We make small drive components on our own lines and tooling. Our customers build 1:10 radio-controlled cars and small robots, and they need a standard-size steering servo with much more torque than the ones supplied with kits. It must turn a horn to the angle set by the receiver's pulses and hold it there against kicks from the wheels.

The servo has to drop into existing chassis and take existing horns, without adapters. Users open their servos to clean and regrease them, so the drive must be reachable with a small screwdriver. It works in dry, dusty conditions. We can pay for tooling that 50,000 servos a year will carry, but hand fitting must stay light.

| Need | Target or limit |
|---|---|
| Volume | 50,000 a year |
| Stall torque at 7.4 V | 2.94 N·m (30 kg·cm), for up to 10 s |
| Working torque, air at 25 °C | 0.98 N·m held without end, or driven against for a third of the time |
| Speed, unloaded, 7.4 V | 420°/s |
| Travel | 90° each way |
| Play at the output | at most 1.5° |
| Life | 500,000 lock-to-lock strokes at working torque |
| Supply | 6 to 7.4 V, at most 5 A |
| Chassis opening | 41 × 20.5 mm, entered lead end first |
| Mounting holes | four, on 48 × 10 mm, for 4.3 mm cushions |
| Length over the mounts | at most 60 mm |
| Depth below the mounting face | at most 33 mm |
| Height above it, with shaft | at most 21 mm |
| Horn | 25-tooth spline, 5.9 mm across; M3 screw; 20 mm arm |
| Output axis | 10.1 mm from the middle of the hole pattern, toward the lead |
| Lead | 300 mm, three-way plug at 2.54 mm pitch |
| Mass with lead | at most 80 g |
| Factory cost | at most €15 |

## Design

**What the numbers ask for**

On a 20 mm horn, 2.94 N·m is 147 N at stall, and 0.98 N·m is 49 N in steering. The speed of 420°/s is 70 rpm. Torque and speed together fix the motor and the ratio; the 20.5 mm opening makes packing them hard.

**1. Enough power in a 16 mm can**

I choose a bought brushless motor, 16 mm across and 18 long, with Hall sensors: 24,200 rpm free at 7.4 V, and 12.2 mN·m at 4.6 A, where the controller limits the current. A brushed motor is cheaper, but each 180° stroke costs about 159 motor turns, so the life target means 79 million turns on the brushes.

The ratio is 59/12 × 48/10 × 46/12 × 42/12 = 317. Stall torque is 0.0122 × 317 × 0.94⁴ = 3.02 N·m, taking 94% for each greased mesh. Speed is 24,200 / 317 = 76 rpm, before drag in the train. On paper the torque is just reached, and the speed has 9% in hand.

A winding for 22,200 rpm would give 70 rpm on paper and fall short with any drag. It would need 4.2 A for this torque; the faster one needs 4.2 × 1.09 = 4.6 A. Left alone, the faster one would stall at 4.2 × 1.09² = 5.0 A and draw nearly 10 A on a sudden reversal, so the controller holds the current to 4.6 A at all times. That also keeps the stall at 3.02 N·m, to spare the bearings and the middle pin.

**2. Four reductions in a 40 mm case**

Three stages would need 6.8 : 1 each. With a 12-tooth pinion that is an 82-tooth wheel, 24.6 mm across at module 0.3 and wider than the case. Four stages keep every wheel under 18 mm.

Four gear axes in a row do not fit either. Another pin 8.9 mm beyond the motor's axis would stand at x = 18.7, inside the end wall. So the train folds back: the first and third gears share the middle pin, and the second gear turns directly above the motor. Its wheel is a hollow hat over a fixed boss, and the motor pinion runs inside that boss.

The modules rise with the load: 0.25, 0.3, 0.3 and 0.4. The last mesh carries 2.94 N·m / 8.56 mm = 344 N at stall. Over a 4.3 mm face, with a form factor of about 0.33, the tooth root sees some 600 MPa. That rules out plastic and brass, so all gears are case-hardened 16MnCr5.

**3. A 1.5 mm pin under the last pinion**

The middle pin is a hardened needle roller. Held only at its foot, it would see 124 N × 5.75 mm / 0.331 mm³, about 2,150 MPa, from the last mesh alone at working torque. The top cover therefore carries its upper end, and the servo must never be loaded without that cover. With both ends held I estimate 460 MPa at working torque and 1,300 MPa at stall, still to be tested.

The pins stand in brass bushes, because nylon would be crushed by a bare 1.5 mm pin. The middle pin's bushes are 7 mm across to spread the load.

**4. The output shaft**

The output gear, shaft and spline are one piece on two 6 × 10 × 2.5 mm ball bearings, 9.6 mm apart. The tooth force along the line of action is 2.94 N·m / 7.89 mm = 372 N, and the lower bearing takes 372 × 6.9 / 9.6 = 267 N. That is 1.25 times its static rating. The horn's 147 N can add about 67 N there and bring the upper bearing to about 320 N, so either can reach 1.5 to 1.6 times its rating. I keep one bearing type for now, but this stays open: the bearing maker must confirm such short stalls, or larger bearings must go in.

The lower bearing sits in the gear and slides onto a hollow spigot of the case. This leaves the centre free for the potentiometer's shaft, so position is read at the output itself and play in the train does not falsify it. An acetal insert with crush ribs takes the play out of that coupling. The track covers 220° for 180° of travel.

**5. Case material, heat and price**

The case is PA6-GF30 in three mouldings. An aluminium middle case would carry heat better, but it needs machining on every piece and adds mass; the €15 aim decides for moulding. ABS would soften beside a motor that runs near 90 °C.

Silicone putty beside the can and a pad under its cap lead heat out, at an estimated 26 K/W. Holding 0.98 N·m loses 2.4 W, a rise of 62 K. Driving against it loses 5.6 W, which the motor bears about half of the time. The controller cuts the current back after 10 s of stall or at 110 °C in the winding.

**6. Fitting the chassis**

The seam lies at 12 mm and the deck at 28.8 mm above the base. The mounting flanges belong to the top cover, 30 mm up. They end 3.25 mm past the hole centres, and each hole is open to the end so that a cushion slides in. Below them the body is at most 40.2 × 20.2 mm.

Each cover has its own four screws, so the gears can be reached without opening the electronics. All eight are the same 2 × 18 mm screw.

**7. Board and lead**

One 35.8 × 15.8 mm board lies under the motor, whose phase and sensor pins solder straight into it. Only three short wires run to the potentiometer. The 300 mm lead has three 22 AWG wires and leaves through a rubber grommet trapped at the seam.

**Making the pieces at 50,000 a year**

- Middle case and covers: injection moulded, with sides drafted so that they release without side slides.
- Output gear, first wheel, motor pinion: metal injection moulded, since teeth, spline and pocket come from the tool; then hardened. The output gear's bearing seats are ground.
- Second and third wheels: turned, broached, hobbed and hardened.
- The three compound-gear pinions: turned and hobbed right through a reduced stub, which is pressed into a matching broached hole. The tooth flanks carry the torque, and the hob needs no run-out groove beside a wheel.
- Bushes: turned brass, knurled and reamed.
- Grommet: moulded NBR. Drive insert: moulded acetal. Pad: die-cut silicone. Board: four-layer FR4, etched, placed and reflowed.
- Bought: motor, potentiometer, bearings, pins, screws, lead and plug.

**Assembly and service**

1. Press the deck bush and end bush into the middle case, and each pinion into its wheel.
2. Slide the first gear in sideways; push in both pins, greased.
3. Bond the pinion to the motor's flatted shaft, insert the motor from below, screw it down from above and lay the putty.
4. Fit the potentiometer from below with its screw.
5. Thread the grommet on the lead, stick the pad on the board and solder lead, motor and potentiometer to it; seat the grommet and close the bottom cover with four screws.
6. Lower in the second gear, the output gear with its insert and bearing, the third gear and the upper bearing, greasing each gear.
7. Fit the top cover with its two bushes, drive four screws and calibrate neutral.

For cleaning, four screws free the top cover, and the upper gears lift out. The middle pin is a push fit, so the first gear comes out too. I show the top cover and its screws beside the servo, to leave the train in view.

**Check against the brief**

- Volume: the tooled processes suit 50,000 a year.
- Hand fitting: not shown to be light; the board's 15 solder joints, the putty, grease and bonding must be timed.
- Stall torque: 3.02 N·m calculated, 3% in hand; to be tested, with the 10 s limit. After long holding the motor starts at 87 °C, and some 30 W at stall would heat its 21 g by about 30 K in 10 s, so the cut-back at 110 °C comes sooner. The buyer must accept shorter stalls then, or the heat path must be improved.
- Working torque: holding (25 + 62 = 87 °C) and one-third driving (25 + 5.6 / 3 × 26 = 74 °C) are met on the heat estimate, below 110 °C; to be tested. Endless driving is limited to about 0.7 N·m.
- Kicks from the wheels: not shown. The model has no clutch; the buyer must name the shock torque, for a check of teeth, pin and bearings.
- Speed: 458°/s calculated without drag in the train, 9% over the need. The drag may take 13.3 mN·m × 2,000 / 24,200 = 1.1 mN·m at the motor, about twice what the motor itself takes to run free; to be tested.
- Travel: met, 90° each way for pulses of 500 to 2,500 µs, limited by the controller; there is no mechanical stop. On that scale, pulses of 900 to 2,100 µs give only 54°, so we must ask what the receivers send.
- Play: estimated 1.2° with all seats; to be measured.
- Life: to be tested. The potentiometer is rated for 1 million cycles.
- Supply: met by the controller's limit of 4.6 A, at stall and on sudden reversal at full speed, where back-EMF would nearly double the current. The limit slows reversals a little; these peaks and running at 6 V to be tested.
- Opening: met, 40.2 × 20.2 mm. The rubber boot stands out 5 mm and bends as it goes in first.
- Mounting holes and output axis: met, on 48 × 10 mm and 10.1 mm off the middle.
- Length, depth, height: met, at 54.5, 30 and 18.5 mm.
- Horn: met, 25 teeth, 5.9 mm, M3; 4.5 mm of spline stands free.
- Lead: met, 300 mm with a 2.54 mm plug.
- Mass: about 70 g estimated; to be weighed.
- Access for cleaning: met, four screws open the drive.
- Dust: to be tested.
- Cost: not costed; quotes, labour and tooling must be added up against €15 before release. The moulded case, shared screws and shared bearings serve it.

Weak spots: both output bearings can be over their static rating at stall. The middle pin is then above its fatigue limit, so full stalls are limited in number; that number is still to be calculated and put to the buyer. The spigot's sharp root may reach an estimated 63 MPa in nylon. It needs a radius that clears the bearing's 0.15 mm chamfer, which isn't in the model yet, and a check against warm, moist nylon. There are no gaskets, so the servo is not waterproof.

design.py (build123d, millimetres) builds the pieces and their assembly, and ends with product, the parts list, where each made piece names the folder of its shop programs. Its other words: bodies: what moves as one, the first standing still; joins: how the copies of a body hold; joints: a tree, each at 0 in the pose drawn; couples: gears, screws, belts and cables; cables: drawn only; order: each copy with the way it comes from, and how far; show: about six seconds of the product at work; beside: lies by the product; yearly: how many are made in a year; spec: the ratings, loads, sizes and flows of such a product; drives: what moves each axis; tolerances: datums, sizes and fits that matter, by piece. Part 1 of 2:

FILE: design.py
"""Standard-size brushless RC servo, 30 kg cm at 7.4 V."""

from collections import namedtuple
from math import acos, atan2, cos, degrees, pi, radians, sin, tan

from build123d import *


# ---- Axes: all upright, on the centre plane
OUTPUT_X = -10.1
LAST_CENTRES, TRAIN_CENTRES = 11.0, 8.9
MIDDLE_X = OUTPUT_X + LAST_CENTRES
END_X = MIDDLE_X + TRAIN_CENTRES  # the motor stands under the end pin
TRAVEL = 90  # each way, for pulses of 500 to 2500 us; 60 for 900 to 2100 us

# ---- Case
CASE_L, CASE_W, CASE_R = 40.0, 20.0, 1.5
SEAM_Z, SHOULDER_Z, DECK_Z, LIP_Z = 12.0, 28.0, 28.8, 29.4
DRAFT = 0.5  # the sides lean in from the seam
COVER_DRAFT, RIB_DRAFT, SHUT_DRAFT = 0.7, 1.0, 3.0
LIP_INSET, LIP_T, LIP_R, PAD_CUT = 0.9, 0.8, 0.8, 3.8
SEAM_BREAK, EDGE_R, LEAD_IN = 0.1, 0.3, 0.3
PLAY, RUNNING_PLAY = 0.1, 0.06  # of parts that drop in, and on the diameter of shafts in bought units
SLIP = 0.02  # on the diameter of seats that locate and go together by hand: both bearings, the motor's boss and its pinion
CRUSH, CRUSH_RIB_D = 0.09, 0.8  # interference and ribs of the drive insert
WALL, INSIDE_R = 1.75, 0.5
CEILING_Z = 27.0  # underside of the deck
STEP_H, STEP_INSET = 1.0, 0.9  # stepped joint at the seam
SCREW_DX, SCREW_DY = 35.2, 15.2
COLUMN_R, LEDGE_R, LEDGE_GAP = 2.3, 3.4, 0.3  # screw columns, and ledges that back the board without bending it
SCREW_D, SCREW_L, SCREW_HEAD_D, SCREW_HEAD_H, SCREW_SEAT_Z = 2.0, 18.0, 3.2, 1.3, 3.2  # four for either cover
FORMING_PITCH = 0.6
SCREW_HOLE, SCREW_PILOT, SCREW_WELL, PILOT_Z = 2.2, 1.8, 3.4, 16.0
PILOT_WAIST_Z = (PILOT_Z + LIP_Z) / 2
RIB_T, PARTITION_H, POT_RIB_H = 1.1, 8.0, 3.0
OUTPUT_BOSS_D, END_BOSS_D = 7.6, 8.0
OUTPUT_FOOT_R = 0.6  # blends the output boss into the deck, below the lip
WHEEL_ROOM = 7.8  # both bosses are flattened this far from the middle pin, so that the first wheel slides in
ROOF_Z, ROOF_D = 31.4, 5.0  # the end boss bridges the motor pinion
PIN_BOSS_D, SEAT_RING_D, SCREW_BOSS_D = 10.0, 8.6, 4.0  # under the deck
POT_SEAT_D, BRACE_W = 10.0, 4.0  # the potentiometer's seat backs the output boss, and is braced to the walls and the pin boss

# ---- Gears: involute spur teeth
Gear = namedtuple("Gear", "module teeth shift tip backlash")  # backlash: off each tooth
PRESSURE_ANGLE = 20
FAST_BACKLASH, BACKLASH = 0.025, 0.015  # in the motor's mesh, and in the others; teeth and bores let the output rock 0.8 degrees
# The motor's mesh has a contact ratio of 1.5, and of 1.2 with its plays taken up and its centres 0.05 wide.
MOTOR_PINION = Gear(0.25, 12, 0.3, 3.65, FAST_BACKLASH)
FIRST_WHEEL, FIRST_PINION = Gear(0.25, 59, -0.2, 15.15, FAST_BACKLASH), Gear(0.3, 10, 0.4, 3.8, BACKLASH)
SECOND_WHEEL, SECOND_PINION = Gear(0.3, 48, 0.3, 15.2, BACKLASH), Gear(0.3, 12, 0.3, 4.4, BACKLASH)
THIRD_WHEEL, THIRD_PINION = Gear(0.3, 46, 0.4, 14.6, BACKLASH), Gear(0.4, 12, 0.3, 5.8, BACKLASH)
OUTPUT_WHEEL = Gear(0.4, 42, 0.2, 17.7, BACKLASH)
GEAR_BORE = 1.53  # runs greased on a 1.5 pin; too fine to grind, so reamed soft, and gauged after the quench and the press, which take 0.005
EDGE = 0.1  # broken edges

# Each pinion has a stub of turned-down teeth, which is pressed into a broached hole in its wheel.
Pinion = namedtuple("Pinion", "gear length stub_d stub_l socket_pilot")
FIRST = Pinion(FIRST_PINION, 3.3, 3.3, 1.0, 2.7)
SECOND = Pinion(SECOND_PINION, 6.2, 3.9, 1.5, 3.2)
THIRD = Pinion(THIRD_PINION, 7.1, 5.1, 2.0, 4.3)
STUB_GRIP = 0.01  # interference on the stub's ground tips only; its flanks fit line to line and carry the torque

# The second wheel stands 0.5 over the first wheel and 0.4 under the third pinion: end float, its scatter and the gears' rocking take 0.35 and 0.3.
FIRST_Z = 29.2
SECOND_Z, SECOND_FACE, HUB_D, HUB_H, HUB_CHAMFER = 30.7, 1.4, 10.7, 5.3, 0.5
HOLLOW_D, HOLLOW_H = 8.6, HUB_H - SECOND.stub_l  # covers the end boss
THIRD_Z, THIRD_FACE, RECESS_D, WHEEL_CHAMFER = 37.6, 2.5, 12.0, 0.2
MOTOR_PINION_Z, MOTOR_PINION_L, MOTOR_PINION_MOUTH, MOTOR_PINION_PILOT = 28.9, 1.8, 1.9, 1.1  # hardened, and keyed by the shaft's flat

# ---- Output gear: heights from the underside of its collar
OUTPUT_Z = 31.0
COLLAR_D, COLLAR_H, OUTPUT_FACE, TOOTH_CHAMFER, UNDER_CHAMFER = 11.6, 1.8, 4.3, 0.4, 0.3
SHAFT_D, SEAT_H, SPLINE_H, OUTPUT_H = 6.5, 9.6, 12.2, 17.5
SPLINE_D, SPLINE_TEETH, SPLINE_ROOT_D, SPLINE_FLANK = 5.9, 25, 5.3, 40  # standard 25T servo spline
SPLINE_FLOOR, SPLINE_RUN_OUT, SPLINE_CHAMFER = 0.1, 0.7, 0.5
CORE_D, CORE_H = 3.0, 9.0  # the shaft is cored out from below
HORN_THREAD, HORN_PITCH, HORN_THREAD_L, HORN_HOLE_L, HORN_SINK_D = 3.0, 0.5, 5.0, 6.5, 3.8  # M3 horn screw
RELIEF_D, RELIEF_H = 9.0, 0.3  # clears the inner ring of the lower bearing
INSERT_L, INSERT_W, INSERT_H, INSERT_RIB_PITCH = 6.5, 4.5, 2.0, 2.0

# ---- Bearings, pins and bushes
BEARING_D, BEARING_OD, BEARING_W = 6.0, 10.0, 2.5  # MR106
INNER_RING_OD, OUTER_RING_ID, SHIELD_DEPTH, RING_CHAMFER, RING_GAP = 7.2, 9.0, 0.25, 0.15, 0.1
SEAT_D, POCKET_GRIP = 5.995, 0.01  # g5 on the shaft, so that the upper bearing slides off; N7 in the collar
PIN_D, MIDDLE_PIN_L, END_PIN_L = 1.5, 15.8, 9.8  # needle rollers, which stand on the floors of their seats

# Knurled brass bushes. grip: over the crests of the knurl, which is drawn plain
Bush = namedtuple("Bush", "seat grip shank collar_d collar_t bore")
# The deep deck bush clamps the middle pin's foot. With the top cover on, the pin has 460 MPa at rated torque and 1300 at stall,
# where it springs back from 2000; the nylon round either of its bushes then has about 35 MPa.
DECK_BUSH = Bush(7.0, 0.07, 3.2, 3.0, FIRST_Z - DECK_Z, 1.51)  # the pin is a push fit, so that the first gear comes out
END_BUSH = Bush(3.0, 0.03, 1.6, 4.2, 0.5, 1.51)
COVER_BUSH = Bush(7.0, 0.05, 1.7, 3.0, 0.2, 1.54)  # with the play at their feet, the pins find it unbent when it is 0.05 off
SEAT_UNDER = 0.09  # the bushes' moulded seats may come out this much small and never large, so that every knurl bites
PIN_BOSS_Z = DECK_Z - DECK_BUSH.shank  # clear of the motor's hot face
END_BOSS_Z = SECOND_Z + HOLLOW_H - END_BUSH.collar_t
END_PIN_Z = END_BOSS_Z - END_BUSH.shank
SPIGOT_Z = OUTPUT_Z + BEARING_W - PLAY

# ---- Top cover, with its heights as it sits on the case
# It carries the upper bearing and the pins' upper ends; without it the middle pin would bend.
SKIRT_Z, COVER_TOP, COVER_BOSS_Z = SHOULDER_Z + PLAY, 43.0, 44.0  # 4.5 of the spline stands free for the horn
END_FLOAT, GEAR_ROOM_W, OUTPUT_ROOM_D, OUTPUT_HEADROOM, COVER_PROUD = 0.15, 16.2, 18.3, 0.5, 0.1
BEARING_BOSS_D, BUSH_BOSS_D, SHAFT_HOLE = 13.6, 10.0, INNER_RING_OD + 2 * PLAY
COVER_CEILING = SECOND_Z + HOLLOW_H + SECOND.length + END_FLOAT + COVER_BUSH.collar_t
MIDDLE_BOSS_Z = THIRD_Z + THIRD.stub_l + END_FLOAT + COVER_BUSH.collar_t  # reaches into the third wheel's recess
UPPER_BEARING_Z, COVER_SCREW_Z = OUTPUT_Z + SEAT_H, COVER_TOP - SCREW_HEAD_H - PLAY
MOUNT_Z, MOUNT_L, MOUNT_W, MOUNT_T, GUSSET_L, GUSSET_H = 30.0, 54.5, 18.5, 2.5, 6.0, 3.0
MOUNT_DX, MOUNT_DY, MOUNT_HOLE, MOUNT_SLOT = 48.0, 10.0, 4.3, 2.4  # standard servo mount, for rubber cushions
COVER_ASIDE_Y = 52.0

# ---- Motor
MOTOR_D, MOTOR_L, MOTOR_Z, CAP_D, CAP_L = 16.0, 18.0, 25.4, 14.0, 1.6
MOTOR_BOSS_D, MOTOR_BOSS_H, ROTOR_D, ROTOR_L, AIR_GAP = 5.5, 1.5, 7.0, 14.0, 0.2
MOTOR_SHAFT_D, MOTOR_FLAT = 1.5, 1.3
MOTOR_SCREW_SPAN, MOTOR_SCREW_HOLE, MOTOR_TAP_L = 12.0, 1.8, 3.4
MOTOR_SCREW_D, MOTOR_SCREW_PITCH, MOTOR_SCREW_L, MOTOR_SCREW_HEAD, MOTOR_SCREW_RIM = 1.6, 0.35, 6.0, 3.0, 0.3
PHASE_X, PHASE_PITCH, PHASE_PIN = -3.5, 4.2, 0.8
HALL_X, HALL_PITCH, HALL_PIN, MOTOR_PIN_L = 5.4, 1.27, 0.4, 2.3

# ---- Potentiometer
POT_Z = PIN_BOSS_Z  # its bush ends below the foot of the output boss
POT_W, POT_H, POT_BUSH_D, POT_BUSH_H, WIPER_D, WIPER_T = 11.0, 4.5, 5.0, 2.5, 8.0, 2.0
POT_SHAFT_D, POT_SHAFT_HOLE, POT_SHAFT_L, TAB_T, TAB_L = 3.5, 3.8, 10.0, 1.5, 2.0
EAR_X, EAR_Y, EAR_T, EAR_HOLE, POT_SCREW_D, POT_SCREW_L, POT_PILOT = 7.6, -5.0, 1.0, 1.9, 1.7, 5.0, 1.4
LUG_Y, LUG_PITCH, LUG_W, LUG_T, LUG_L = 4.5, 2.0, 0.9, 0.3, 2.0

# ---- Board and pad
BOARD_L, BOARD_W, BOARD_T, BOARD_NOTCH = 35.8, 15.8, 1.0, 2.6
PAD_L, PAD_W, PAD_T, PAD_R, PAD_X = 6.8, 12.4, 0.5, 1.5, END_X + 1.2  # between the motor's rows of pins; it keeps the cap off the board
BOARD_TOP = MOTOR_Z - MOTOR_L - CAP_L - PAD_T
BOARD_Z = BOARD_TOP - BOARD_T
LEDGE_Z = BOARD_Z - LEDGE_GAP
LEAD_PAD_X, PLUG_PITCH, POT_PAD_X, POT_PAD_Y = -10.5, 2.54, -8.0, 6.0
POWER_HOLE, SIGNAL_HOLE = 1.0, 0.65
POST_X, POST_Y, POST_NIP = -12.4, 6.4, 0.04  # two posts of the middle case press the board's lead end on two ribs of the bottom cover
PEG_Y, PEG_D, PEG_NOTCH, PEG_DRAFT = 7.5, 0.9, 1.0, 5.0  # their pegs locate it while it is soldered

# ---- Grommet, lead and plug
LEAD_Z, WIRE_D, POT_WIRE_D, POT_WIRE_BOW = 8.8, 1.4, 0.8, 6.0
GROMMET_W, GROMMET_H, GROMMET_R, GROMMET_FLANGE, FLANGE_R, BOOT_L = 7.0, 4.8, 1.2, 1.0, 0.2, 4.0
BOOT_ROOT, BOOT_MOUTH = (5.8, 4.6), (6.8, 5.8)
BOOT_CROWN, BOOT_FLANK = 0.35, 0.32  # shares of the width and of the height that stay flat
NECK_W, NECK_H, NECK_R, NECK_L, NECK_SQUEEZE = 5.0, 4.7, 0.3, 1.8, 0.3  # the notch takes 15% off the neck's wall all round
WAIST, MOUTH = (2.9, 2.8), (3 * WIRE_D, 2.2)  # the passage gathers the flat lead into a bundle 3.0 across, and grips it
PLUG_L, PLUG_W, PLUG_T, PLUG_KEY = 14.5, 7.9, 2.6, 0.7  # JR servo plug
PLUG_SOCKET, PLUG_SOCKET_L, PLUG_ENTRY_L, PLUG_WINDOW_X, PLUG_WINDOW_L = 0.9, 7.0, 2.0, 8.5, 3.0
PLUG_X, PLUG_Y = -2.0, 18.0

AXIS = (0, 0)
UP = (Align.CENTER, Align.CENTER, Align.MIN)
DOWN = (Align.CENTER, Align.CENTER, Align.MAX)


# ---- Sketches that several pieces share

def half_section(points):
    """(radius, height) points, ready to be revolved about Z."""
    with BuildSketch(Plane.XZ) as sketch:
        Polygon(*points, align=None)
    return sketch.sketch


def case_plan(z, inset, radius):
    with BuildSketch(Plane.XY.offset(z)) as sketch:
        RectangleRounded(CASE_L - 2 * inset, CASE_W - 2 * inset, radius)
    return sketch.sketch


def corner_blocks(z, radius):
    """Four blocks that reach in from the corners to this radius round the case screws."""
    with BuildSketch(Plane.XY.offset(z)) as sketch:
        with GridLocations(SCREW_DX + 2 * radius, SCREW_DY + 2 * radius, 2, 2):
            RectangleRounded(4 * radius, 4 * radius, radius)
    return sketch.sketch


def drafted(sketch, height, angle=DRAFT):
    """A level sketch extruded up or down, its sides leaning in by this angle."""
    with BuildPart() as body:
        for face in sketch.faces():
            with BuildPart() as prism:
                extrude(face, height, dir=(0, 0, 1))
                draft(prism.faces().filter_by(Plane.XY, reverse=True), Plane(face.center(), z_dir=(0, 0, height)), angle)
    return body.part


def discs(z, diameter, *centres):
    with BuildSketch(Plane.XY.offset(z)) as sketch:
        with Locations(*centres):
            Circle(diameter / 2)
    return sketch.sketch


SCREWS = [(sx * SCREW_DX / 2, sy * SCREW_DY / 2) for sx in (-1, 1) for sy in (-1, 1)]
MOTOR_SCREWS = [(END_X, side * MOTOR_SCREW_SPAN / 2) for side in (-1, 1)]
OUTPUT_AT, MIDDLE_AT, END_AT, EAR_AT = (OUTPUT_X, 0), (MIDDLE_X, 0), (END_X, 0), (OUTPUT_X + EAR_X, EAR_Y)
COVER_BUSH_SEATS = [Location(at, (180, 0, 0)) for at in ((*MIDDLE_AT, MIDDLE_BOSS_Z), (*END_AT, COVER_CEILING))]
PHASE_PINS = [(PHASE_X, k * PHASE_PITCH) for k in (1, 0, -1)]
HALL_PINS = [(HALL_X, k * HALL_PITCH) for k in (2, 1, 0, -1, -2, -3)]  # the sixth is the winding's thermistor
PEGS = [(POST_X, side * PEG_Y) for side in (-1, 1)]
LEAD_PADS = [(LEAD_PAD_X, k * PLUG_PITCH) for k in (1, 0, -1)]
POT_PADS = [(POT_PAD_X + k * LUG_PITCH, POT_PAD_Y) for k in (-1, 0, 1)]


def polar(radius, angle):
    return radius * cos(angle), radius * sin(angle)


def root_radius(gear):
    return gear.module * (gear.teeth / 2 - 1.25 + gear.shift)


def base_radius(gear):
    return gear.module * gear.teeth / 2 * cos(radians(PRESSURE_ANGLE))


def half_tooth(gear, radius):
    """Half the angle that a tooth takes up at this radius; inside the base circle its flanks are radial."""
    pressure = radians(PRESSURE_ANGLE)
    thickness = gear.module * (pi / 2 + 2 * gear.shift * tan(pressure)) - gear.backlash
    roll = acos(min(1.0, base_radius(gear) / radius))
    return thickness / (gear.module * gear.teeth) + tan(pressure) - pressure - tan(roll) + roll


def tooth_gaps(gear, z=0.0):
    """All gaps of a gear that has a tooth on +X."""
    root, rim, middle = root_radius(gear), gear.tip / 2 + 0.02, pi / gear.teeth
    foot = max(root, base_radius(gear))
    radii = [foot + (rim - foot) * share for share in (0, 0.15, 0.4, 0.7, 1)]
    with BuildSketch() as gap:
        with BuildLine():
            flank = Spline([polar(r, half_tooth(gear, r) - middle) for r in radii])
            corner = polar(root, half_tooth(gear, root) - middle)
            if foot > root:
                Line(corner, flank @ 0)
            Line(flank @ 1, (rim + gear.module, 0))
            RadiusArc(corner, (root, 0), -root)
            mirror(about=Plane.XZ)
        make_face()
    with BuildSketch(Plane.XY.offset(z)) as gaps:
        with PolarLocations(0, gear.teeth, start_angle=180 / gear.teeth):
            add(gap.sketch)
    return gaps.sketch


def socket(pinion):
    """The broached hole that takes a pinion's stub."""
    with BuildSketch() as sketch:
        Circle((pinion.stub_d - STUB_GRIP) / 2)
        add(tooth_gaps(pinion.gear), mode=Mode.SUBTRACT)
        Circle(pinion.socket_pilot / 2)
    return sketch.sketch


def socket_mouth(pinion):
    """Diameter of the countersink that leads the stub in."""
    return pinion.stub_d - EDGE


def shaft_section(play=0.0):
    """The motor's shaft, with its flat on +X."""
    with BuildSketch() as sketch:
        Circle((MOTOR_SHAFT_D + play) / 2)
        with Locations((MOTOR_FLAT - (MOTOR_SHAFT_D - play) / 2, 0)):
            Rectangle(MOTOR_SHAFT_D, 2 * MOTOR_SHAFT_D, align=(Align.MIN, Align.CENTER), mode=Mode.SUBTRACT)
    return sketch.sketch


def post_plan(z, thickness):
    """A rib from either side wall to the board's edge."""
    with BuildSketch(Plane.XY.offset(z)) as sketch:
        with Locations((POST_X, 0)):
            Rectangle(thickness, CASE_W - WALL - STEP_INSET)
            Rectangle(thickness, 2 * POST_Y, mode=Mode.SUBTRACT)
    return sketch.sketch


def band(diameter, low, high, below=EDGE, above=EDGE):
    """The outline of a diameter between two heights, with a chamfer at either end."""
    r = diameter / 2
    return ([(r - below, low)] if below else []) + [(r, low + below), (r, high - above)] + ([(r - above, high)] if above else [])


def bore(diameter, low, high, sink=EDGE):
    """The outline of a bore from the top down, with both mouths broken."""
    r = diameter / 2
    return [(r + sink, high), (r, high - sink), (r, low + sink), (r + sink, low)]


# ---- Turned outlines, from the underside up

def pinion_outline(pinion, stock=0.0):
    """stock is left on the stub's diameter for grinding."""
    return band(pinion.stub_d + stock, 0, pinion.stub_l, WHEEL_CHAMFER, 0) + band(pinion.gear.tip, pinion.stub_l, pinion.length, below=0)


MOTOR_PINION_OUTLINE = band(MOTOR_PINION.tip, 0, MOTOR_PINION_L, 0, WHEEL_CHAMFER)
FIRST_WHEEL_OUTLINE = band(FIRST_WHEEL.tip, 0, FIRST.stub_l, 0, EDGE)
SECOND_WHEEL_OUTLINE = band(SECOND_WHEEL.tip, 0, SECOND_FACE) + band(HUB_D, SECOND_FACE, HUB_H, 0, HUB_CHAMFER)
THIRD_WHEEL_OUTLINE = band(THIRD_WHEEL.tip, 0, THIRD_FACE, EDGE, WHEEL_CHAMFER)
RECESS_OUTLINE = [(RECESS_D / 2, THIRD_FACE), (RECESS_D / 2 - (THIRD_FACE - THIRD.stub_l), THIRD.stub_l)]
WHEEL_TOP = COLLAR_H + OUTPUT_FACE
POCKET_Z = BEARING_W + RELIEF_H


def bush_outline(bush):
    """The narrower end is down: a thrust collar under the shank, or the shank under a flange."""
    crests, length = bush.seat + bush.grip, bush.shank + bush.collar_t
    if bush.collar_d < bush.seat:
        return band(bush.collar_d, 0, bush.collar_t, 0, 0) + band(crests, bush.collar_t, length, 0, WHEEL_CHAMFER)
    return band(crests, 0, bush.shank, WHEEL_CHAMFER, 0) + band(bush.collar_d, bush.shank, length, 0)


def output_outline(stock):
    """Shaft and spline widen downward by the mould's draft."""
    lean = tan(radians(DRAFT))
    return (band(COLLAR_D, 0, COLLAR_H, EDGE, 0)
            + band(OUTPUT_WHEEL.tip, COLLAR_H, WHEEL_TOP, UNDER_CHAMFER, TOOTH_CHAMFER)
            + [(SHAFT_D / 2 + lean * (SEAT_H - WHEEL_TOP), WHEEL_TOP), (SHAFT_D / 2, SEAT_H)]
            + band(SEAT_D + stock, SEAT_H, SEAT_H + BEARING_W, 0, 0)
            + [(SPLINE_D / 2 + lean * (OUTPUT_H - SPLINE_CHAMFER - SPLINE_H), SPLINE_H)]
            + band(SPLINE_D, SPLINE_H, OUTPUT_H, 0, SPLINE_CHAMFER)[1:])


def bearing_pocket_outline(stock):
    """The lower bearing's seat and the relief above it, from the mouth up."""
    r = (BEARING_OD - POCKET_GRIP) / 2
    return [(r + WHEEL_CHAMFER, 0), (r - stock / 2, WHEEL_CHAMFER + stock / 2), (r - stock / 2, BEARING_W), (RELIEF_D / 2, BEARING_W), (RELIEF_D / 2, POCKET_Z)]


# ---- Case

def bush_seat(bush):
    """Its mouth, with a lead-in, is at z = 0."""
    r, sink = bush.seat / 2, LEAD_IN / 2
    with BuildPart() as seat:
        revolve(half_section([(0, 0), (0, -bush.shank), (r, -bush.shank), (r, -sink), (r + sink, 0)]), Axis.Z)
    return seat.part


def pinion_room():
    """The way up through the deck for the motor's bearing boss and pinion."""
    with BuildPart() as room:
        extrude(discs(MOTOR_Z, MOTOR_BOSS_D + SLIP, END_AT), CEILING_Z - MOTOR_Z)
        extrude(discs(CEILING_Z, MOTOR_BOSS_D + SLIP, END_AT), ROOF_Z - CEILING_Z, taper=SHUT_DRAFT)
    return room.part


def board_posts():
    """Ribs down the side walls, which run on inside the bottom cover and end in pegs."""
    root = RIB_T + 2 * (CEILING_Z - BOARD_TOP) * tan(radians(DRAFT))
    with BuildPart() as posts:
        add(drafted(post_plan(CEILING_Z, root), BOARD_TOP - CEILING_Z))
        with BuildPart(mode=Mode.INTERSECT):
            extrude(case_plan(SEAM_Z - STEP_H, 0, CASE_R), CEILING_Z)
            add(drafted(case_plan(SEAM_Z - STEP_H, WALL + PLAY, LIP_R), BOARD_Z - SEAM_Z))
        add(drafted(discs(BOARD_TOP, PEG_D, *PEGS), PLAY - BOARD_T, PEG_DRAFT))
    return posts.part


def notch_section():
    """The grommet's notch in the end wall of the bottom cover, open to the seam."""
    floor, half = LEAD_Z - (NECK_H - NECK_SQUEEZE) / 2, (NECK_W - NECK_SQUEEZE) / 2
    flare = (SEAM_Z - floor) * tan(radians(RIB_DRAFT))
    with BuildSketch(Plane.YZ.offset(-CASE_L / 2)) as sketch:
        Polygon((-half, floor), (half, floor), (half + flare, SEAM_Z), (-half - flare, SEAM_Z), align=None)
        fillet(sketch.vertices().group_by(Axis.Y)[0], NECK_R)
    return sketch.sketch


def make_middle_case():
    with BuildPart() as case:
        # Body, and the lip that locates the top cover
        extrude(case_plan(SEAM_Z, 0, CASE_R), SHOULDER_Z - SEAM_Z, taper=DRAFT)
        chamfer(case.edges().group_by(Axis.Z)[0] + case.edges().group_by(Axis.Z)[-1], SEAM_BREAK)
        extrude(case_plan(SHOULDER_Z, LIP_INSET, LIP_R), LIP_Z - SHOULDER_Z)
        chamfer(case.edges().group_by(Axis.Z)[-1], SEAM_BREAK)

        # Deck, sunk between four corner pads
        with BuildSketch(Plane.XY.offset(DECK_Z)) as deck:
            Rectangle(CASE_L - 2 * (LIP_INSET + LIP_T), CASE_W - 2 * (LIP_INSET + LIP_T))
            chamfer(deck.vertices(), PAD_CUT)
        extrude(amount=LIP_Z - DECK_Z, mode=Mode.SUBTRACT)

        # Step into the bottom cover, and the tongue that shuts the grommet's notch
        with BuildSketch(Plane.XY.offset(SEAM_Z)):
            Rectangle(CASE_L - 2 * STEP_INSET, CASE_W - 2 * STEP_INSET)
            add(corner_blocks(0, COLUMN_R + PLAY), mode=Mode.SUBTRACT)
            with Locations((-CASE_L / 2 + SEAM_BREAK, 0)):
                Rectangle(WALL, NECK_W - NECK_SQUEEZE, align=(Align.MIN, Align.CENTER))
            Rectangle(CASE_L - 2 * WALL, CASE_W - 2 * WALL, mode=Mode.SUBTRACT)
        extrude(amount=-STEP_H)

        # Room for motor and potentiometer, between four screw columns
        with BuildPart(mode=Mode.SUBTRACT) as room:
            extrude(case_plan(SEAM_Z, WALL, LIP_R), CEILING_Z - SEAM_Z, taper=DRAFT)
            fillet(room.edges().group_by(Axis.Z)[-1], INSIDE_R)
            add(drafted(corner_blocks(CEILING_Z, COLUMN_R + PLAY), SEAM_Z - CEILING_Z), mode=Mode.SUBTRACT)

        # Under the deck: motor seat, pin boss, partition, the potentiometer's seat, boss and ribs, and the board's posts
        extrude(discs(CEILING_Z, SEAT_RING_D, END_AT), MOTOR_Z - CEILING_Z)
        extrude(discs(CEILING_Z, PIN_BOSS_D, MIDDLE_AT), PIN_BOSS_Z - CEILING_Z)
        with BuildSketch(Plane.XY.offset(CEILING_Z)):
            with Locations(END_AT):
                Rectangle(SCREW_BOSS_D, CASE_W - WALL)
        extrude(amount=MOTOR_Z - CEILING_Z)
        with BuildSketch(Plane.XY.offset(CEILING_Z)):
            with Locations((END_X - MOTOR_D / 2 - PLAY, 0)):
                Rectangle(RIB_T, CASE_W - WALL, align=(Align.MAX, Align.CENTER))
        extrude(amount=-PARTITION_H, taper=DRAFT)
        with BuildSketch(Plane.XY.offset(CEILING_Z)):
            with Locations(OUTPUT_AT):
                Circle(POT_SEAT_D / 2)
                Rectangle(BRACE_W, CASE_W - WALL)
                Rectangle(CASE_L + 2 * OUTPUT_X - WALL, BRACE_W)
        extrude(amount=POT_Z - CEILING_Z)
        with BuildSketch(Plane.XY.offset(POT_Z)):
            with Locations((OUTPUT_X, 0)):
                Rectangle(RIB_T, CASE_W - WALL)
                Rectangle(POT_W, POT_W + 2 * PLAY, mode=Mode.SUBTRACT)
        extrude(amount=-POT_RIB_H, taper=RIB_DRAFT)
        add(drafted(discs(CEILING_Z, SCREW_BOSS_D, EAR_AT), POT_Z - POT_H - CEILING_Z, RIB_DRAFT))
        extrude(discs(POT_Z - POT_H, POT_PILOT, EAR_AT), POT_H, taper=DRAFT, mode=Mode.SUBTRACT)
        add(board_posts())

        # Output boss and end boss, flattened toward the first wheel
        with BuildPart():
            extrude(discs(DECK_Z, OUTPUT_BOSS_D, OUTPUT_AT), OUTPUT_Z - DECK_Z, taper=RIB_DRAFT)
            extrude(discs(DECK_Z, END_BOSS_D, END_AT), END_BOSS_Z - DECK_Z, taper=RIB_DRAFT)
            with BuildSketch(Plane.XY.offset(END_BOSS_Z)):
                with Locations(MIDDLE_AT):
                    Rectangle(2 * WHEEL_ROOM + PLAY, CASE_W)
            extrude(amount=DECK_Z - END_BOSS_Z, taper=DRAFT, mode=Mode.SUBTRACT)
        on_deck = case.edges().filter_by_position(Axis.Z, DECK_Z - PLAY, DECK_Z + PLAY)
        fillet(on_deck.filter_by(lambda edge: edge.distance_to((*OUTPUT_AT, DECK_Z)) < OUTPUT_BOSS_D / 2 + PLAY), OUTPUT_FOOT_R)
        extrude(discs(ROOF_Z, ROOF_D, END_AT), END_BOSS_Z - ROOF_Z)
        add(pinion_room(), mode=Mode.SUBTRACT)

        # Spigot on which the lower bearing slides and bears all round, bored for the potentiometer
        extrude(discs(OUTPUT_Z, BEARING_D - SLIP, OUTPUT_AT), SPIGOT_Z - OUTPUT_Z)
        chamfer(case.edges(Select.LAST).group_by(Axis.Z)[-1], LEAD_IN)
        extrude(discs(POT_Z, POT_BUSH_D + PLAY, OUTPUT_AT), POT_BUSH_H + 2 * PLAY, mode=Mode.SUBTRACT)
        extrude(discs(CEILING_Z, POT_SHAFT_HOLE, OUTPUT_AT), SPIGOT_Z - CEILING_Z, taper=DRAFT, mode=Mode.SUBTRACT)

        # Seats for the pin bushes (the middle one stops on the partition), and countersunk holes for the motor screws
        for bush, mouth in ((DECK_BUSH, (*MIDDLE_AT, DECK_Z)), (END_BUSH, (*END_AT, END_BOSS_Z))):
            with Locations(mouth):
                add(bush_seat(bush), mode=Mode.SUBTRACT)
        with Locations(*[(*at, DECK_Z) for at in MOTOR_SCREWS]):
            CounterSinkHole(MOTOR_SCREW_HOLE / 2, MOTOR_SCREW_HEAD / 2 + MOTOR_SCREW_RIM, DECK_Z - MOTOR_Z, 90)

        # Corner holes: clearance from below, then the pilot, in which the screws of both covers form their threads
        extrude(discs(SEAM_Z, SCREW_HOLE + PLAY, *SCREWS), PILOT_Z - SEAM_Z, taper=DRAFT, mode=Mode.SUBTRACT)
        for mouth in (PILOT_Z, LIP_Z):
            add(drafted(discs(mouth, SCREW_PILOT, *SCREWS), PILOT_WAIST_Z - mouth), mode=Mode.SUBTRACT)
        with Locations(*[(*at, LIP_Z) for at in SCREWS]):
            Cone(SCREW_HOLE / 2 - LEAD_IN, SCREW_HOLE / 2, LEAD_IN, align=DOWN, mode=Mode.SUBTRACT)
    return case.part


def make_bottom_cover():
    with BuildPart() as cover:
        add(drafted(case_plan(SEAM_Z, 0, CASE_R), -SEAM_Z))
        fillet(cover.edges().group_by(Axis.Z)[0], EDGE_R)
        chamfer(cover.edges().group_by(Axis.Z)[-1], SEAM_BREAK)

        # Room with its rebate and lead-in, between the screw columns and the board's ledges
        with BuildPart(mode=Mode.SUBTRACT) as room:
            add(drafted(case_plan(SEAM_Z, WALL, LIP_R), WALL - SEAM_Z))
            fillet(room.edges().group_by(Axis.Z)[0], INSIDE_R)
            extrude(case_plan(SEAM_Z, STEP_INSET - PLAY, LIP_R), -STEP_H - PLAY)
            add(drafted(case_plan(SEAM_Z - STEP_H - PLAY, WALL - LEAD_IN, LIP_R + LEAD_IN), -2 * LEAD_IN, 30))
            add(drafted(corner_blocks(LEDGE_Z, COLUMN_R), SEAM_Z - LEDGE_Z), mode=Mode.SUBTRACT)
            add(drafted(corner_blocks(WALL, LEDGE_R), LEDGE_Z - WALL, RIB_DRAFT), mode=Mode.SUBTRACT)
        add(drafted(post_plan(WALL, RIB_T), BOARD_Z + POST_NIP - WALL, RIB_DRAFT))
        extrude(notch_section(), 2 * WALL, mode=Mode.SUBTRACT)

        # Wells for the screw heads and holes for their shanks
        extrude(discs(0, SCREW_WELL, *SCREWS), SCREW_SEAT_Z, taper=DRAFT, mode=Mode.SUBTRACT)
        add(drafted(discs(SEAM_Z, SCREW_HOLE + 1.5 * PLAY, *SCREWS), SCREW_SEAT_Z - SEAM_Z), mode=Mode.SUBTRACT)
    return cover.part


def cover_screw_ways():
    """Holes for the shanks and wells for the heads, widening upward."""
    with BuildPart() as ways:
        extrude(discs(LIP_Z, SCREW_HOLE, *SCREWS), COVER_SCREW_Z - LIP_Z, taper=-DRAFT)
        extrude(discs(COVER_SCREW_Z, SCREW_WELL, *SCREWS), COVER_TOP - COVER_SCREW_Z)
    return ways.part


def gear_room():
    with BuildPart() as room:
        with BuildSketch(Plane.XY.offset(LIP_Z)):
            SlotCenterPoint(((OUTPUT_X + END_X) / 2, 0), END_AT, GEAR_ROOM_W)
        extrude(amount=COVER_CEILING - LIP_Z, taper=RIB_DRAFT)
        fillet(room.edges().group_by(Axis.Z)[-1], INSIDE_R)
        add(drafted(discs(SKIRT_Z, OUTPUT_ROOM_D, OUTPUT_AT), OUTPUT_Z + WHEEL_TOP + OUTPUT_HEADROOM - SKIRT_Z, COVER_DRAFT))
    return room.part


def make_top_cover():
    with BuildPart() as cover:
        # Body, with raised bosses over the bearing and the end pin
        outline = case_plan(MOUNT_Z, -COVER_PROUD, CASE_R)
        extrude(outline, COVER_TOP - MOUNT_Z, taper=DRAFT)
        fillet(cover.edges().group_by(Axis.Z)[-1], EDGE_R)
        add(drafted(outline, SKIRT_Z - MOUNT_Z, RIB_DRAFT))
        extrude(discs(COVER_TOP, BEARING_BOSS_D, OUTPUT_AT), COVER_BOSS_Z - COVER_TOP, taper=SHUT_DRAFT)
        extrude(discs(COVER_TOP, BUSH_BOSS_D, END_AT), COVER_BOSS_Z - COVER_TOP, taper=SHUT_DRAFT)
        fillet(cover.edges().group_by(Axis.Z)[-1], EDGE_R)

        # Mounting flanges with their open holes, and a gusset on each
        with BuildSketch(Plane.XY.offset(MOUNT_Z)):
            RectangleRounded(MOUNT_L, MOUNT_W, CASE_R)
            with GridLocations(MOUNT_DX, MOUNT_DY, 2, 2):
                Circle(MOUNT_HOLE / 2, mode=Mode.SUBTRACT)
            with GridLocations(MOUNT_L, MOUNT_DY, 2, 2):
                Rectangle(MOUNT_L - MOUNT_DX, MOUNT_SLOT, mode=Mode.SUBTRACT)
        extrude(amount=MOUNT_T)
        with BuildSketch(Plane.XZ):
            with Locations((0, MOUNT_Z + MOUNT_T)):
                Trapezoid(CASE_L + 2 * GUSSET_L, GUSSET_H, degrees(atan2(GUSSET_H, GUSSET_L + PLAY)), align=(Align.CENTER, Align.MIN))
        extrude(amount=RIB_T / 2, both=True)

        # Rebate for the lip, room for the gears, and the bosses that hang into it
        extrude(case_plan(SKIRT_Z, LIP_INSET - PLAY, LIP_R), LIP_Z - SKIRT_Z, taper=RIB_DRAFT, mode=Mode.SUBTRACT)
        add(gear_room(), mode=Mode.SUBTRACT)
        extrude(discs(UPPER_BEARING_Z, BEARING_BOSS_D - 2 * LEAD_IN, OUTPUT_AT), COVER_CEILING - UPPER_BEARING_Z)
        extrude(discs(MIDDLE_BOSS_Z, BUSH_BOSS_D, MIDDLE_AT), COVER_CEILING - MIDDLE_BOSS_Z)

        # Pocket that slides over the upper bearing and bears all round, and the hole for the spline, clear of the inner ring
        extrude(discs(UPPER_BEARING_Z, BEARING_OD + SLIP, OUTPUT_AT), BEARING_W + PLAY, mode=Mode.SUBTRACT)
        with Locations((*OUTPUT_AT, UPPER_BEARING_Z)):
            Cone(BEARING_OD / 2 + LEAD_IN, BEARING_OD / 2 - LEAD_IN, 2 * LEAD_IN, align=UP, mode=Mode.SUBTRACT)
        extrude(discs(UPPER_BEARING_Z, SHAFT_HOLE, OUTPUT_AT), COVER_BOSS_Z - UPPER_BEARING_Z, mode=Mode.SUBTRACT)

        # Seats for the bushes, and the ways of the screws
        with Locations(*COVER_BUSH_SEATS):
            add(bush_seat(COVER_BUSH), mode=Mode.SUBTRACT)
        add(cover_screw_ways(), mode=Mode.SUBTRACT)
    return cover.part


def boot_section(x, width, height):
    y, z = width / 2, height / 2
    side = [(y * BOOT_CROWN, -z), (y, -z * BOOT_FLANK), (y, z * BOOT_FLANK), (y * BOOT_CROWN, z)]
    with BuildSketch(Plane.YZ.offset(x)) as sketch:
        Polygon(*side, *[(-a, -b) for a, b in side], align=None)
        fillet(sketch.vertices(), EDGE_R)
    return sketch.sketch


def passage_section(x, height, width):
    with BuildSketch(Plane.YZ.offset(x)) as sketch:
        SlotOverall(height, width, rotation=90)
    return sketch.sketch


def lead_passage():
    with BuildPart() as passage:
        loft([passage_section(-GROMMET_FLANGE - BOOT_L, *MOUTH), passage_section(-GROMMET_FLANGE, *WAIST)])
        extrude(passage_section(-GROMMET_FLANGE, *WAIST), NECK_L + 2 * GROMMET_FLANGE)
    return passage.part


def make_grommet():
    """Along X, with the outside of the case wall at x = 0."""
    with BuildPart() as grommet:
        with BuildSketch(Plane.YZ.offset(-GROMMET_FLANGE), Plane.YZ.offset(NECK_L)):
            RectangleRounded(GROMMET_W, GROMMET_H, GROMMET_R)
        extrude(amount=GROMMET_FLANGE)
        fillet([edge for end in grommet.edges().group_by(Axis.X)[0:3:2] for edge in end], FLANGE_R)
        with BuildSketch(Plane.YZ):
            RectangleRounded(NECK_W, NECK_H, NECK_R)
        extrude(amount=NECK_L)
        loft([boot_section(-GROMMET_FLANGE - BOOT_L, *BOOT_MOUTH), boot_section(-GROMMET_FLANGE, *BOOT_ROOT)])
        add(lead_passage(), mode=Mode.SUBTRACT)
    return grommet.part


def make_insulating_pad():
    with BuildPart() as pad:
        with BuildSketch():
            RectangleRounded(PAD_L, PAD_W, PAD_R)
        extrude(amount=PAD_T)
    return pad.part


def board_plan():
    with BuildSketch() as plan:
        Rectangle(BOARD_L, BOARD_W)
        add(corner_blocks(0, BOARD_NOTCH), mode=Mode.SUBTRACT)
        with GridLocations(0, 2 * PEG_Y + PEG_NOTCH, 1, 2), Locations((POST_X, 0)):
            SlotCenterToCenter(PEG_NOTCH, PEG_NOTCH, rotation=90, mode=Mode.SUBTRACT)
    return plan.sketch


def make_board():
    with BuildPart() as board:
        extrude(board_plan(), BOARD_T)
        with Locations(*LEAD_PADS, *[(END_X + x, y) for x, y in PHASE_PINS]):
            Hole(POWER_HOLE / 2)
        with Locations(*POT_PADS, *[(END_X + x, y) for x, y in HALL_PINS]):
            Hole(SIGNAL_HOLE / 2)
    return board.part


# ---- Gear train

def pinion_body(pinion):
    """Stub down."""
    with BuildPart() as part:
        revolve(half_section(pinion_outline(pinion) + bore(GEAR_BORE, 0, pinion.length)), Axis.Z)
        extrude(tooth_gaps(pinion.gear), pinion.length, mode=Mode.SUBTRACT)
    return part.part


def make_first_pinion():
    return pinion_body(FIRST)


def make_second_pinion():
    return pinion_body(SECOND)


def make_third_pinion():
    return pinion_body(THIRD)


def motor_pinion_blank():
    with BuildPart() as blank:
        revolve(half_section([(0, 0), *MOTOR_PINION_OUTLINE, (0, MOTOR_PINION_L)]), Axis.Z)
        extrude(tooth_gaps(MOTOR_PINION), MOTOR_PINION_L, mode=Mode.SUBTRACT)
    return blank.part


def make_motor_pinion():
    with BuildPart() as pinion:
        add(motor_pinion_blank())
        with Locations(Plane.XY.reverse()):
            CounterSinkHole(MOTOR_PINION_PILOT / 2, MOTOR_PINION_MOUTH / 2, MOTOR_PINION_L, 90)
        extrude(shaft_section(SLIP), MOTOR_PINION_L, mode=Mode.SUBTRACT)
    return pinion.part


def socket_room(pinion, z, way):
    """A socket that is entered at this height, going up (1) or down (-1), with its lead-in."""
    mouth = socket_mouth(pinion) / 2
    with BuildPart() as room:
        extrude(socket(pinion).moved(Pos(0, 0, z)), pinion.stub_l, dir=(0, 0, way))
        revolve(half_section([(0, z), (mouth, z), (mouth / 2, z + way * mouth / 2), (0, z + way * mouth / 2)]), Axis.Z)
    return room.part


def first_wheel_blank():
    with BuildPart() as blank:
        revolve(half_section([(0, 0), *FIRST_WHEEL_OUTLINE, (0, FIRST.stub_l)]), Axis.Z)
        extrude(tooth_gaps(FIRST_WHEEL), FIRST.stub_l, mode=Mode.SUBTRACT)
    return blank.part


def make_first_wheel():
    with BuildPart() as wheel:
        add(first_wheel_blank())
        add(socket_room(FIRST, FIRST.stub_l, -1), mode=Mode.SUBTRACT)
    return wheel.part


def make_second_wheel():
    with BuildPart() as wheel:
        revolve(half_section([(0, 0), *SECOND_WHEEL_OUTLINE, (0, HUB_H)]), Axis.Z)
        extrude(discs(0, HOLLOW_D, AXIS), HOLLOW_H, mode=Mode.SUBTRACT)
        add(socket_room(SECOND, HUB_H, -1), mode=Mode.SUBTRACT)
        extrude(tooth_gaps(SECOND_WHEEL), SECOND_FACE, mode=Mode.SUBTRACT)
    return wheel.part


def make_third_wheel():
    with BuildPart() as wheel:
        revolve(half_section([(0, 0), *THIRD_WHEEL_OUTLINE, *RECESS_OUTLINE, (0, THIRD.stub_l)]), Axis.Z)
        add(socket_room(THIRD, 0, 1), mode=Mode.SUBTRACT)
        extrude(tooth_gaps(THIRD_WHEEL), THIRD_FACE, mode=Mode.SUBTRACT)
    return wheel.part


def groove_section(z, floor):
    """One groove of the spline, on +X, with its floor at this radius."""
    with BuildSketch(Plane.XY.offset(z)) as sketch:
        depth = (BEARING_D - SPLINE_ROOT_D) / 2
        mouth = SPLINE_FLOOR / 2 + depth * tan(radians(SPLINE_FLANK))
        Polygon((floor, -SPLINE_FLOOR / 2), (floor + depth, -mouth), (floor + depth, mouth), (floor, SPLINE_FLOOR / 2), align=None)
    return sketch.sketch


def spline_groove():
    foot = SPLINE_H + SPLINE_RUN_OUT
    lean = (OUTPUT_H - foot) * tan(radians(2 * DRAFT))
    with BuildPart() as groove:
        loft([groove_section(OUTPUT_H, (SPLINE_ROOT_D - lean) / 2), groove_section(foot, (SPLINE_ROOT_D + lean) / 2),
              groove_section(SPLINE_H, BEARING_D / 2)], ruled=True)
    return groove.part


def output_blank(stock=0.0):
    """Without its tapped hole; stock is left on the diameter of both bearing seats."""
    with BuildPart() as blank:
        revolve(half_section([(0, POCKET_Z), *bearing_pocket_outline(stock)[::-1], *output_outline(stock), (0, OUTPUT_H)]), Axis.Z)
        extrude(tooth_gaps(OUTPUT_WHEEL, COLLAR_H), OUTPUT_FACE, mode=Mode.SUBTRACT)
        with PolarLocations(0, SPLINE_TEETH):
            add(spline_groove(), mode=Mode.SUBTRACT)
        with BuildSketch(Plane.XY.offset(POCKET_Z)):  # pocket for the drive insert
            SlotOverall(INSERT_L, INSERT_W)
        extrude(amount=INSERT_H, mode=Mode.SUBTRACT)
        extrude(discs(POCKET_Z, CORE_D, AXIS), CORE_H - POCKET_Z, taper=RIB_DRAFT, mode=Mode.SUBTRACT)
    return blank.part


def make_output_gear():
    with BuildPart() as gear:
        add(output_blank())
        with Locations((0, 0, OUTPUT_H)):
            CounterSinkHole(HORN_THREAD / 2, HORN_SINK_D / 2, HORN_THREAD_L, 90)
            Hole((HORN_THREAD - HORN_PITCH) / 2, HORN_HOLE_L)
    return gear.part


def make_drive_insert():
    """Keyed in the output gear and shut in by the lower bearing; crush ribs take out the play on the potentiometer's tab."""
    with BuildPart() as insert:
        with BuildSketch():
            SlotOverall(INSERT_L + CRUSH, INSERT_W + CRUSH)
        extrude(amount=INSERT_H)
        chamfer(insert.edges().group_by(Axis.Z)[-1], LEAD_IN)
        with BuildSketch():
            Rectangle(POT_SHAFT_D + 3 * PLAY, TAB_T + PLAY)
            with GridLocations(INSERT_RIB_PITCH, TAB_T - CRUSH + CRUSH_RIB_D, 2, 2):
                Circle(CRUSH_RIB_D / 2, mode=Mode.SUBTRACT)
        extrude(amount=INSERT_H, mode=Mode.SUBTRACT)
        with BuildSketch():  # lead-in for the tab
            Rectangle(POT_SHAFT_D + 2 * LEAD_IN, TAB_T + 2 * LEAD_IN)
        extrude(amount=1.5 * LEAD_IN, taper=45, mode=Mode.SUBTRACT)
    return insert.part


def bush_body(bush):
    with BuildPart() as body:
        revolve(half_section(bush_outline(bush) + bore(bush.bore, 0, bush.shank + bush.collar_t)), Axis.Z)
    return body.part


def make_deck_bush():
    return bush_body(DECK_BUSH)


def make_end_bush():
    return bush_body(END_BUSH)


def make_cover_bush():
    return bush_body(COVER_BUSH)


# ---- Bought parts

def needle(length):
    with BuildPart() as pin:
        Cylinder(PIN_D / 2, length, align=UP)
        chamfer(pin.edges().filter_by(GeomType.CIRCLE), PIN_D / 10)
    return pin.part


def make_middle_pin():
    return needle(MIDDLE_PIN_L)


def make_end_pin():
    return needle(END_PIN_L)


def make_inner_ring():
    with BuildPart() as ring:
        revolve(half_section(band(INNER_RING_OD, 0, BEARING_W, 0, 0) + bore(BEARING_D, 0, BEARING_W, RING_CHAMFER)), Axis.Z)
    return ring.part


def make_outer_ring():
    with BuildPart() as ring:
        revolve(half_section([(0, 0), *band(BEARING_OD, 0, BEARING_W, RING_CHAMFER, RING_CHAMFER), (0, BEARING_W)]), Axis.Z)
        Hole((INNER_RING_OD + RING_GAP) / 2)
        extrude(discs(0, OUTER_RING_ID, AXIS), SHIELD_DEPTH, mode=Mode.SUBTRACT)
        extrude(discs(BEARING_W, OUTER_RING_ID, AXIS), -SHIELD_DEPTH, mode=Mode.SUBTRACT)
    return ring.part


def make_motor_stator():
    """Front face at z = 0; the insulating rear cap holds the Hall sensors and the pins."""
    with BuildPart() as stator:
        Cylinder(MOTOR_D / 2, MOTOR_L, align=DOWN)
        chamfer(stator.edges().filter_by(GeomType.CIRCLE), LEAD_IN)
        Cylinder(MOTOR_BOSS_D / 2, MOTOR_BOSS_H, align=UP)
        chamfer(stator.edges().group_by(Axis.Z)[-1], LEAD_IN)
        extrude(discs(-MOTOR_L, CAP_D, AXIS), -CAP_L)
        extrude(discs(-MOTOR_L - CAP_L, PHASE_PIN, *PHASE_PINS), -MOTOR_PIN_L)
        extrude(discs(-MOTOR_L - CAP_L, HALL_PIN, *HALL_PINS), -MOTOR_PIN_L)
        with Locations((0, 0, -MOTOR_L / 2)):
            Cylinder(ROTOR_D / 2 + AIR_GAP, ROTOR_L + 2 * PLAY, mode=Mode.SUBTRACT)
        Hole((MOTOR_SHAFT_D + RUNNING_PLAY) / 2)
        extrude(discs(0, MOTOR_SCREW_D, *[(0, y) for _, y in MOTOR_SCREWS]), -MOTOR_TAP_L, mode=Mode.SUBTRACT)
    return stator.part


def make_motor_rotor():
    """The pinion's countersink stops on the end of the flat."""
    rear, tip = LEAD_IN - MOTOR_L - CAP_L, MOTOR_PINION_Z + MOTOR_PINION_L - MOTOR_Z
    shoulder = tip - MOTOR_PINION_L + (MOTOR_PINION_MOUTH - MOTOR_SHAFT_D) / 2
    with BuildPart() as rotor:
        extrude(discs(rear, MOTOR_SHAFT_D, AXIS), shoulder - rear)
        extrude(shaft_section().moved(Pos(0, 0, shoulder)), tip - shoulder)
        chamfer(rotor.edges().group_by(Axis.Z)[-1], RING_CHAMFER)
        with Locations((0, 0, -MOTOR_L / 2)):
            Cylinder(ROTOR_D / 2, ROTOR_L)
    return rotor.part


def make_pot_body():
    """Top face at z = 0; its rear plate runs out into an ear for the screw."""
    with BuildPart() as body:
        with BuildSketch():
            RectangleRounded(POT_W, POT_W, LIP_R)
        extrude(amount=-POT_H - EAR_T)
        with BuildSketch(Plane.XY.offset(-POT_H)):
            SlotCenterPoint((EAR_X / 2, EAR_Y / 2), (EAR_X, EAR_Y), SCREW_BOSS_D)
            with Locations((EAR_X, EAR_Y)):
                Circle(EAR_HOLE / 2, mode=Mode.SUBTRACT)
        extrude(amount=-EAR_T)
        Cylinder(POT_BUSH_D / 2, POT_BUSH_H, align=UP)
        chamfer(body.edges().group_by(Axis.Z)[-1], LEAD_IN)
        with Locations(*[(k * LUG_PITCH, LUG_Y, -POT_H - EAR_T) for k in (-1, 0, 1)]):
            Box(LUG_W, LUG_T, LUG_L, align=DOWN)
        extrude(discs(POT_BUSH_H, POT_SHAFT_D + RUNNING_PLAY, AXIS), -POT_BUSH_H - POT_H, mode=Mode.SUBTRACT)
        with Locations((0, 0, -POT_H / 2)):
            Cylinder(WIPER_D / 2 + PLAY, WIPER_T + 2 * PLAY, mode=Mode.SUBTRACT)
    return body.part

def make_pot_shaft():
    with BuildPart() as shaft:
        extrude(discs(POT_SHAFT_L, POT_SHAFT_D, AXIS), PLAY - POT_H - POT_SHAFT_L)
        with Locations((0, 0, -POT_H / 2)):
            Cylinder(WIPER_D / 2, WIPER_T)
        with Locations(*[(0, side * (TAB_T + POT_SHAFT_D) / 2, POT_SHAFT_L) for side in (-1, 1)]):
            Box(POT_SHAFT_D, POT_SHAFT_D, TAB_L, align=DOWN, mode=Mode.SUBTRACT)
    return shaft.part


def cross_recess(z, head_d):
    with BuildSketch(Plane.XY.offset(z)) as sketch:
        Rectangle(0.55 * head_d, 0.14 * head_d)
        Rectangle(0.14 * head_d, 0.55 * head_d)
    return sketch.sketch


def pan_screw(d, length, head_d, head_h, point):
    with BuildPart() as screw:
        Cylinder(head_d / 2, head_h, align=UP)
        fillet(screw.edges().group_by(Axis.Z)[-1], head_h / 2)
        Cylinder(d / 2, length, align=DOWN)
        chamfer(screw.edges().group_by(Axis.Z)[0], point)
        extrude(cross_recess(head_h, head_d), -0.6 * head_h, mode=Mode.SUBTRACT)
    return screw.part


def make_case_screw():
    return pan_screw(SCREW_D, SCREW_L, SCREW_HEAD_D, SCREW_HEAD_H, LEAD_IN)


def make_pot_screw():
    return pan_screw(POT_SCREW_D, POT_SCREW_L, SCREW_HEAD_D, SCREW_HEAD_H, 2 * LEAD_IN)


def make_motor_screw():
    """Countersunk; the top of its head is at z = 0."""
    shank, head = MOTOR_SCREW_D / 2, MOTOR_SCREW_HEAD / 2
    shaft = band(MOTOR_SCREW_D, -MOTOR_SCREW_L, shank - head - MOTOR_SCREW_RIM, RING_CHAMFER, 0)
    with BuildPart() as screw:
        revolve(half_section([(0, -MOTOR_SCREW_L), *shaft, (head, -MOTOR_SCREW_RIM), (head, 0), (0, 0)]), Axis.Z)
        extrude(cross_recess(0, MOTOR_SCREW_HEAD), -shank, mode=Mode.SUBTRACT)
    return screw.part


def make_plug():
    """Lies flat; the wires come in at x = 0 and the sockets open toward -X."""
    with BuildPart() as plug:
        with BuildSketch(Plane.YZ) as section:
            Rectangle(PLUG_W, PLUG_T, align=(Align.CENTER, Align.MIN))
            chamfer(section.vertices().group_by(Axis.Y)[0], PLUG_KEY)
        extrude(amount=-PLUG_L)
        ways = [k * PLUG_PITCH for k in (-1, 0, 1)]
        with Locations(*[(0, y, PLUG_T / 2) for y in ways]):
            Box(2 * PLUG_ENTRY_L, WIRE_D + PLAY, WIRE_D + PLAY, mode=Mode.SUBTRACT)
        with Locations(*[(-PLUG_L, y, PLUG_T / 2) for y in ways]):
            Box(2 * PLUG_SOCKET_L, PLUG_SOCKET, PLUG_SOCKET, mode=Mode.SUBTRACT)
        with Locations(*[(-PLUG_WINDOW_X, y, PLUG_T) for y in ways]):  # latch windows
            Box(PLUG_WINDOW_L, WIRE_D, PLUG_KEY, mode=Mode.SUBTRACT)
    return plug.part


# ---- How the gears stand to each other

def meshed(angle, gear, mate, toward):
    """The angle at which mate, lying in the direction toward, meshes with gear."""
    return (toward + 180 + 180 / mate.teeth - (angle - toward) * gear.teeth / mate.teeth) % (360 / mate.teeth)


THIRD_ANGLE = meshed(0, OUTPUT_WHEEL, THIRD_PINION, 0)
SECOND_ANGLE = meshed(THIRD_ANGLE, THIRD_WHEEL, SECOND_PINION, 0)
FIRST_ANGLE = meshed(SECOND_ANGLE, SECOND_WHEEL, FIRST_PINION, 180)
MOTOR_ANGLE = meshed(FIRST_ANGLE, FIRST_WHEEL, MOTOR_PINION, 0)


# ---- Wiring

# Rows: x, y, z, heading, slope, twist.
LEAD_WAY = [(-25, 0, LEAD_Z, 180, -2, 0), (-34.5, 0, 7.8, 180, -9, 0), (-43, 0, 6.1, 180, -13, 0), (-55, 0, 3.2, 180, -12, 0),
            (-62, 7, 2.2, 90, 0, 0), (-55, 14, 2.2, 5, 0, 0), (-40, 19.5, 2.2, 30, 0, 0), (-24, 31, 2.2, 42, 0, 0),
            (-16, 52, 2.2, 90, 0, 0), (-16, 90, 2.2, 90, 0, 0), (0, 106, 2.2, 0, 0, 0), (16, 90, 2.2, -90, 0, 0),
            (16, 62, 2.2, -90, 0, 0), (16, 48, 1.9, -90, 0, 45), (16, 29, 0.8, -90, 0, 90), (5, PLUG_Y, 0.9, 180, 0, 90)]


def lead_wire(rank):
    """From the board to the plug; rank is 1 for the signal, 0 for plus and -1 for ground."""
    wall = -CASE_L / 2
    y, z = polar(WIRE_D / (2 * sin(pi / 3)), pi - rank * 2 * pi / 3)
    way = [([LEAD_PAD_X, rank * PLUG_PITCH, BOARD_TOP], [-0.75, -0.2 * rank, 0.65]),
           ([wall + NECK_L + GROMMET_FLANGE, y, LEAD_Z + z], [-1, 0, 0]),
           ([wall, y, LEAD_Z + z], [-1, 0, 0])]
    for x, y, z, *angles in LEAD_WAY:
        heading, slope, twist = map(radians, angles)
        up, aside = polar(rank * WIRE_D, twist)
        way.append(([x - aside * sin(heading), y + aside * cos(heading), z + up], [*polar(cos(slope), heading), sin(slope)]))
    way.append(([PLUG_X, PLUG_Y - rank * PLUG_PITCH, PLUG_T / 2], [-1, 0, 0]))
    way.append(([PLUG_X - PLUG_ENTRY_L, PLUG_Y - rank * PLUG_PITCH, PLUG_T / 2], [-1, 0, 0]))
    return [["case", point, direction] for point, direction in way]


def pot_wire(k):
    """Bowed, so that the board can be lowered to reach the potentiometer's screw."""
    lug = [OUTPUT_X + (k - 1) * LUG_PITCH, LUG_Y, POT_Z - POT_H - EAR_T - LUG_L]
    pad = [*POT_PADS[k], BOARD_TOP]
    x, y, z = ((a + b) / 2 for a, b in zip(lug, pad))
    return [["case", point, [0, 0, -1]] for point in (lug, [x, y - POT_WIRE_BOW, z], pad)]


if __name__ == "__main__":
    cover_bush, inner_ring, outer_ring = make_cover_bush(), make_inner_ring(), make_outer_ring()
    case_screw, motor_screw = make_case_screw(), make_motor_screw()
    aside, screw_z = Location((0, COVER_ASIDE_Y, -SKIRT_Z), (0, 0, 90)), SKIRT_Z + SCREW_L
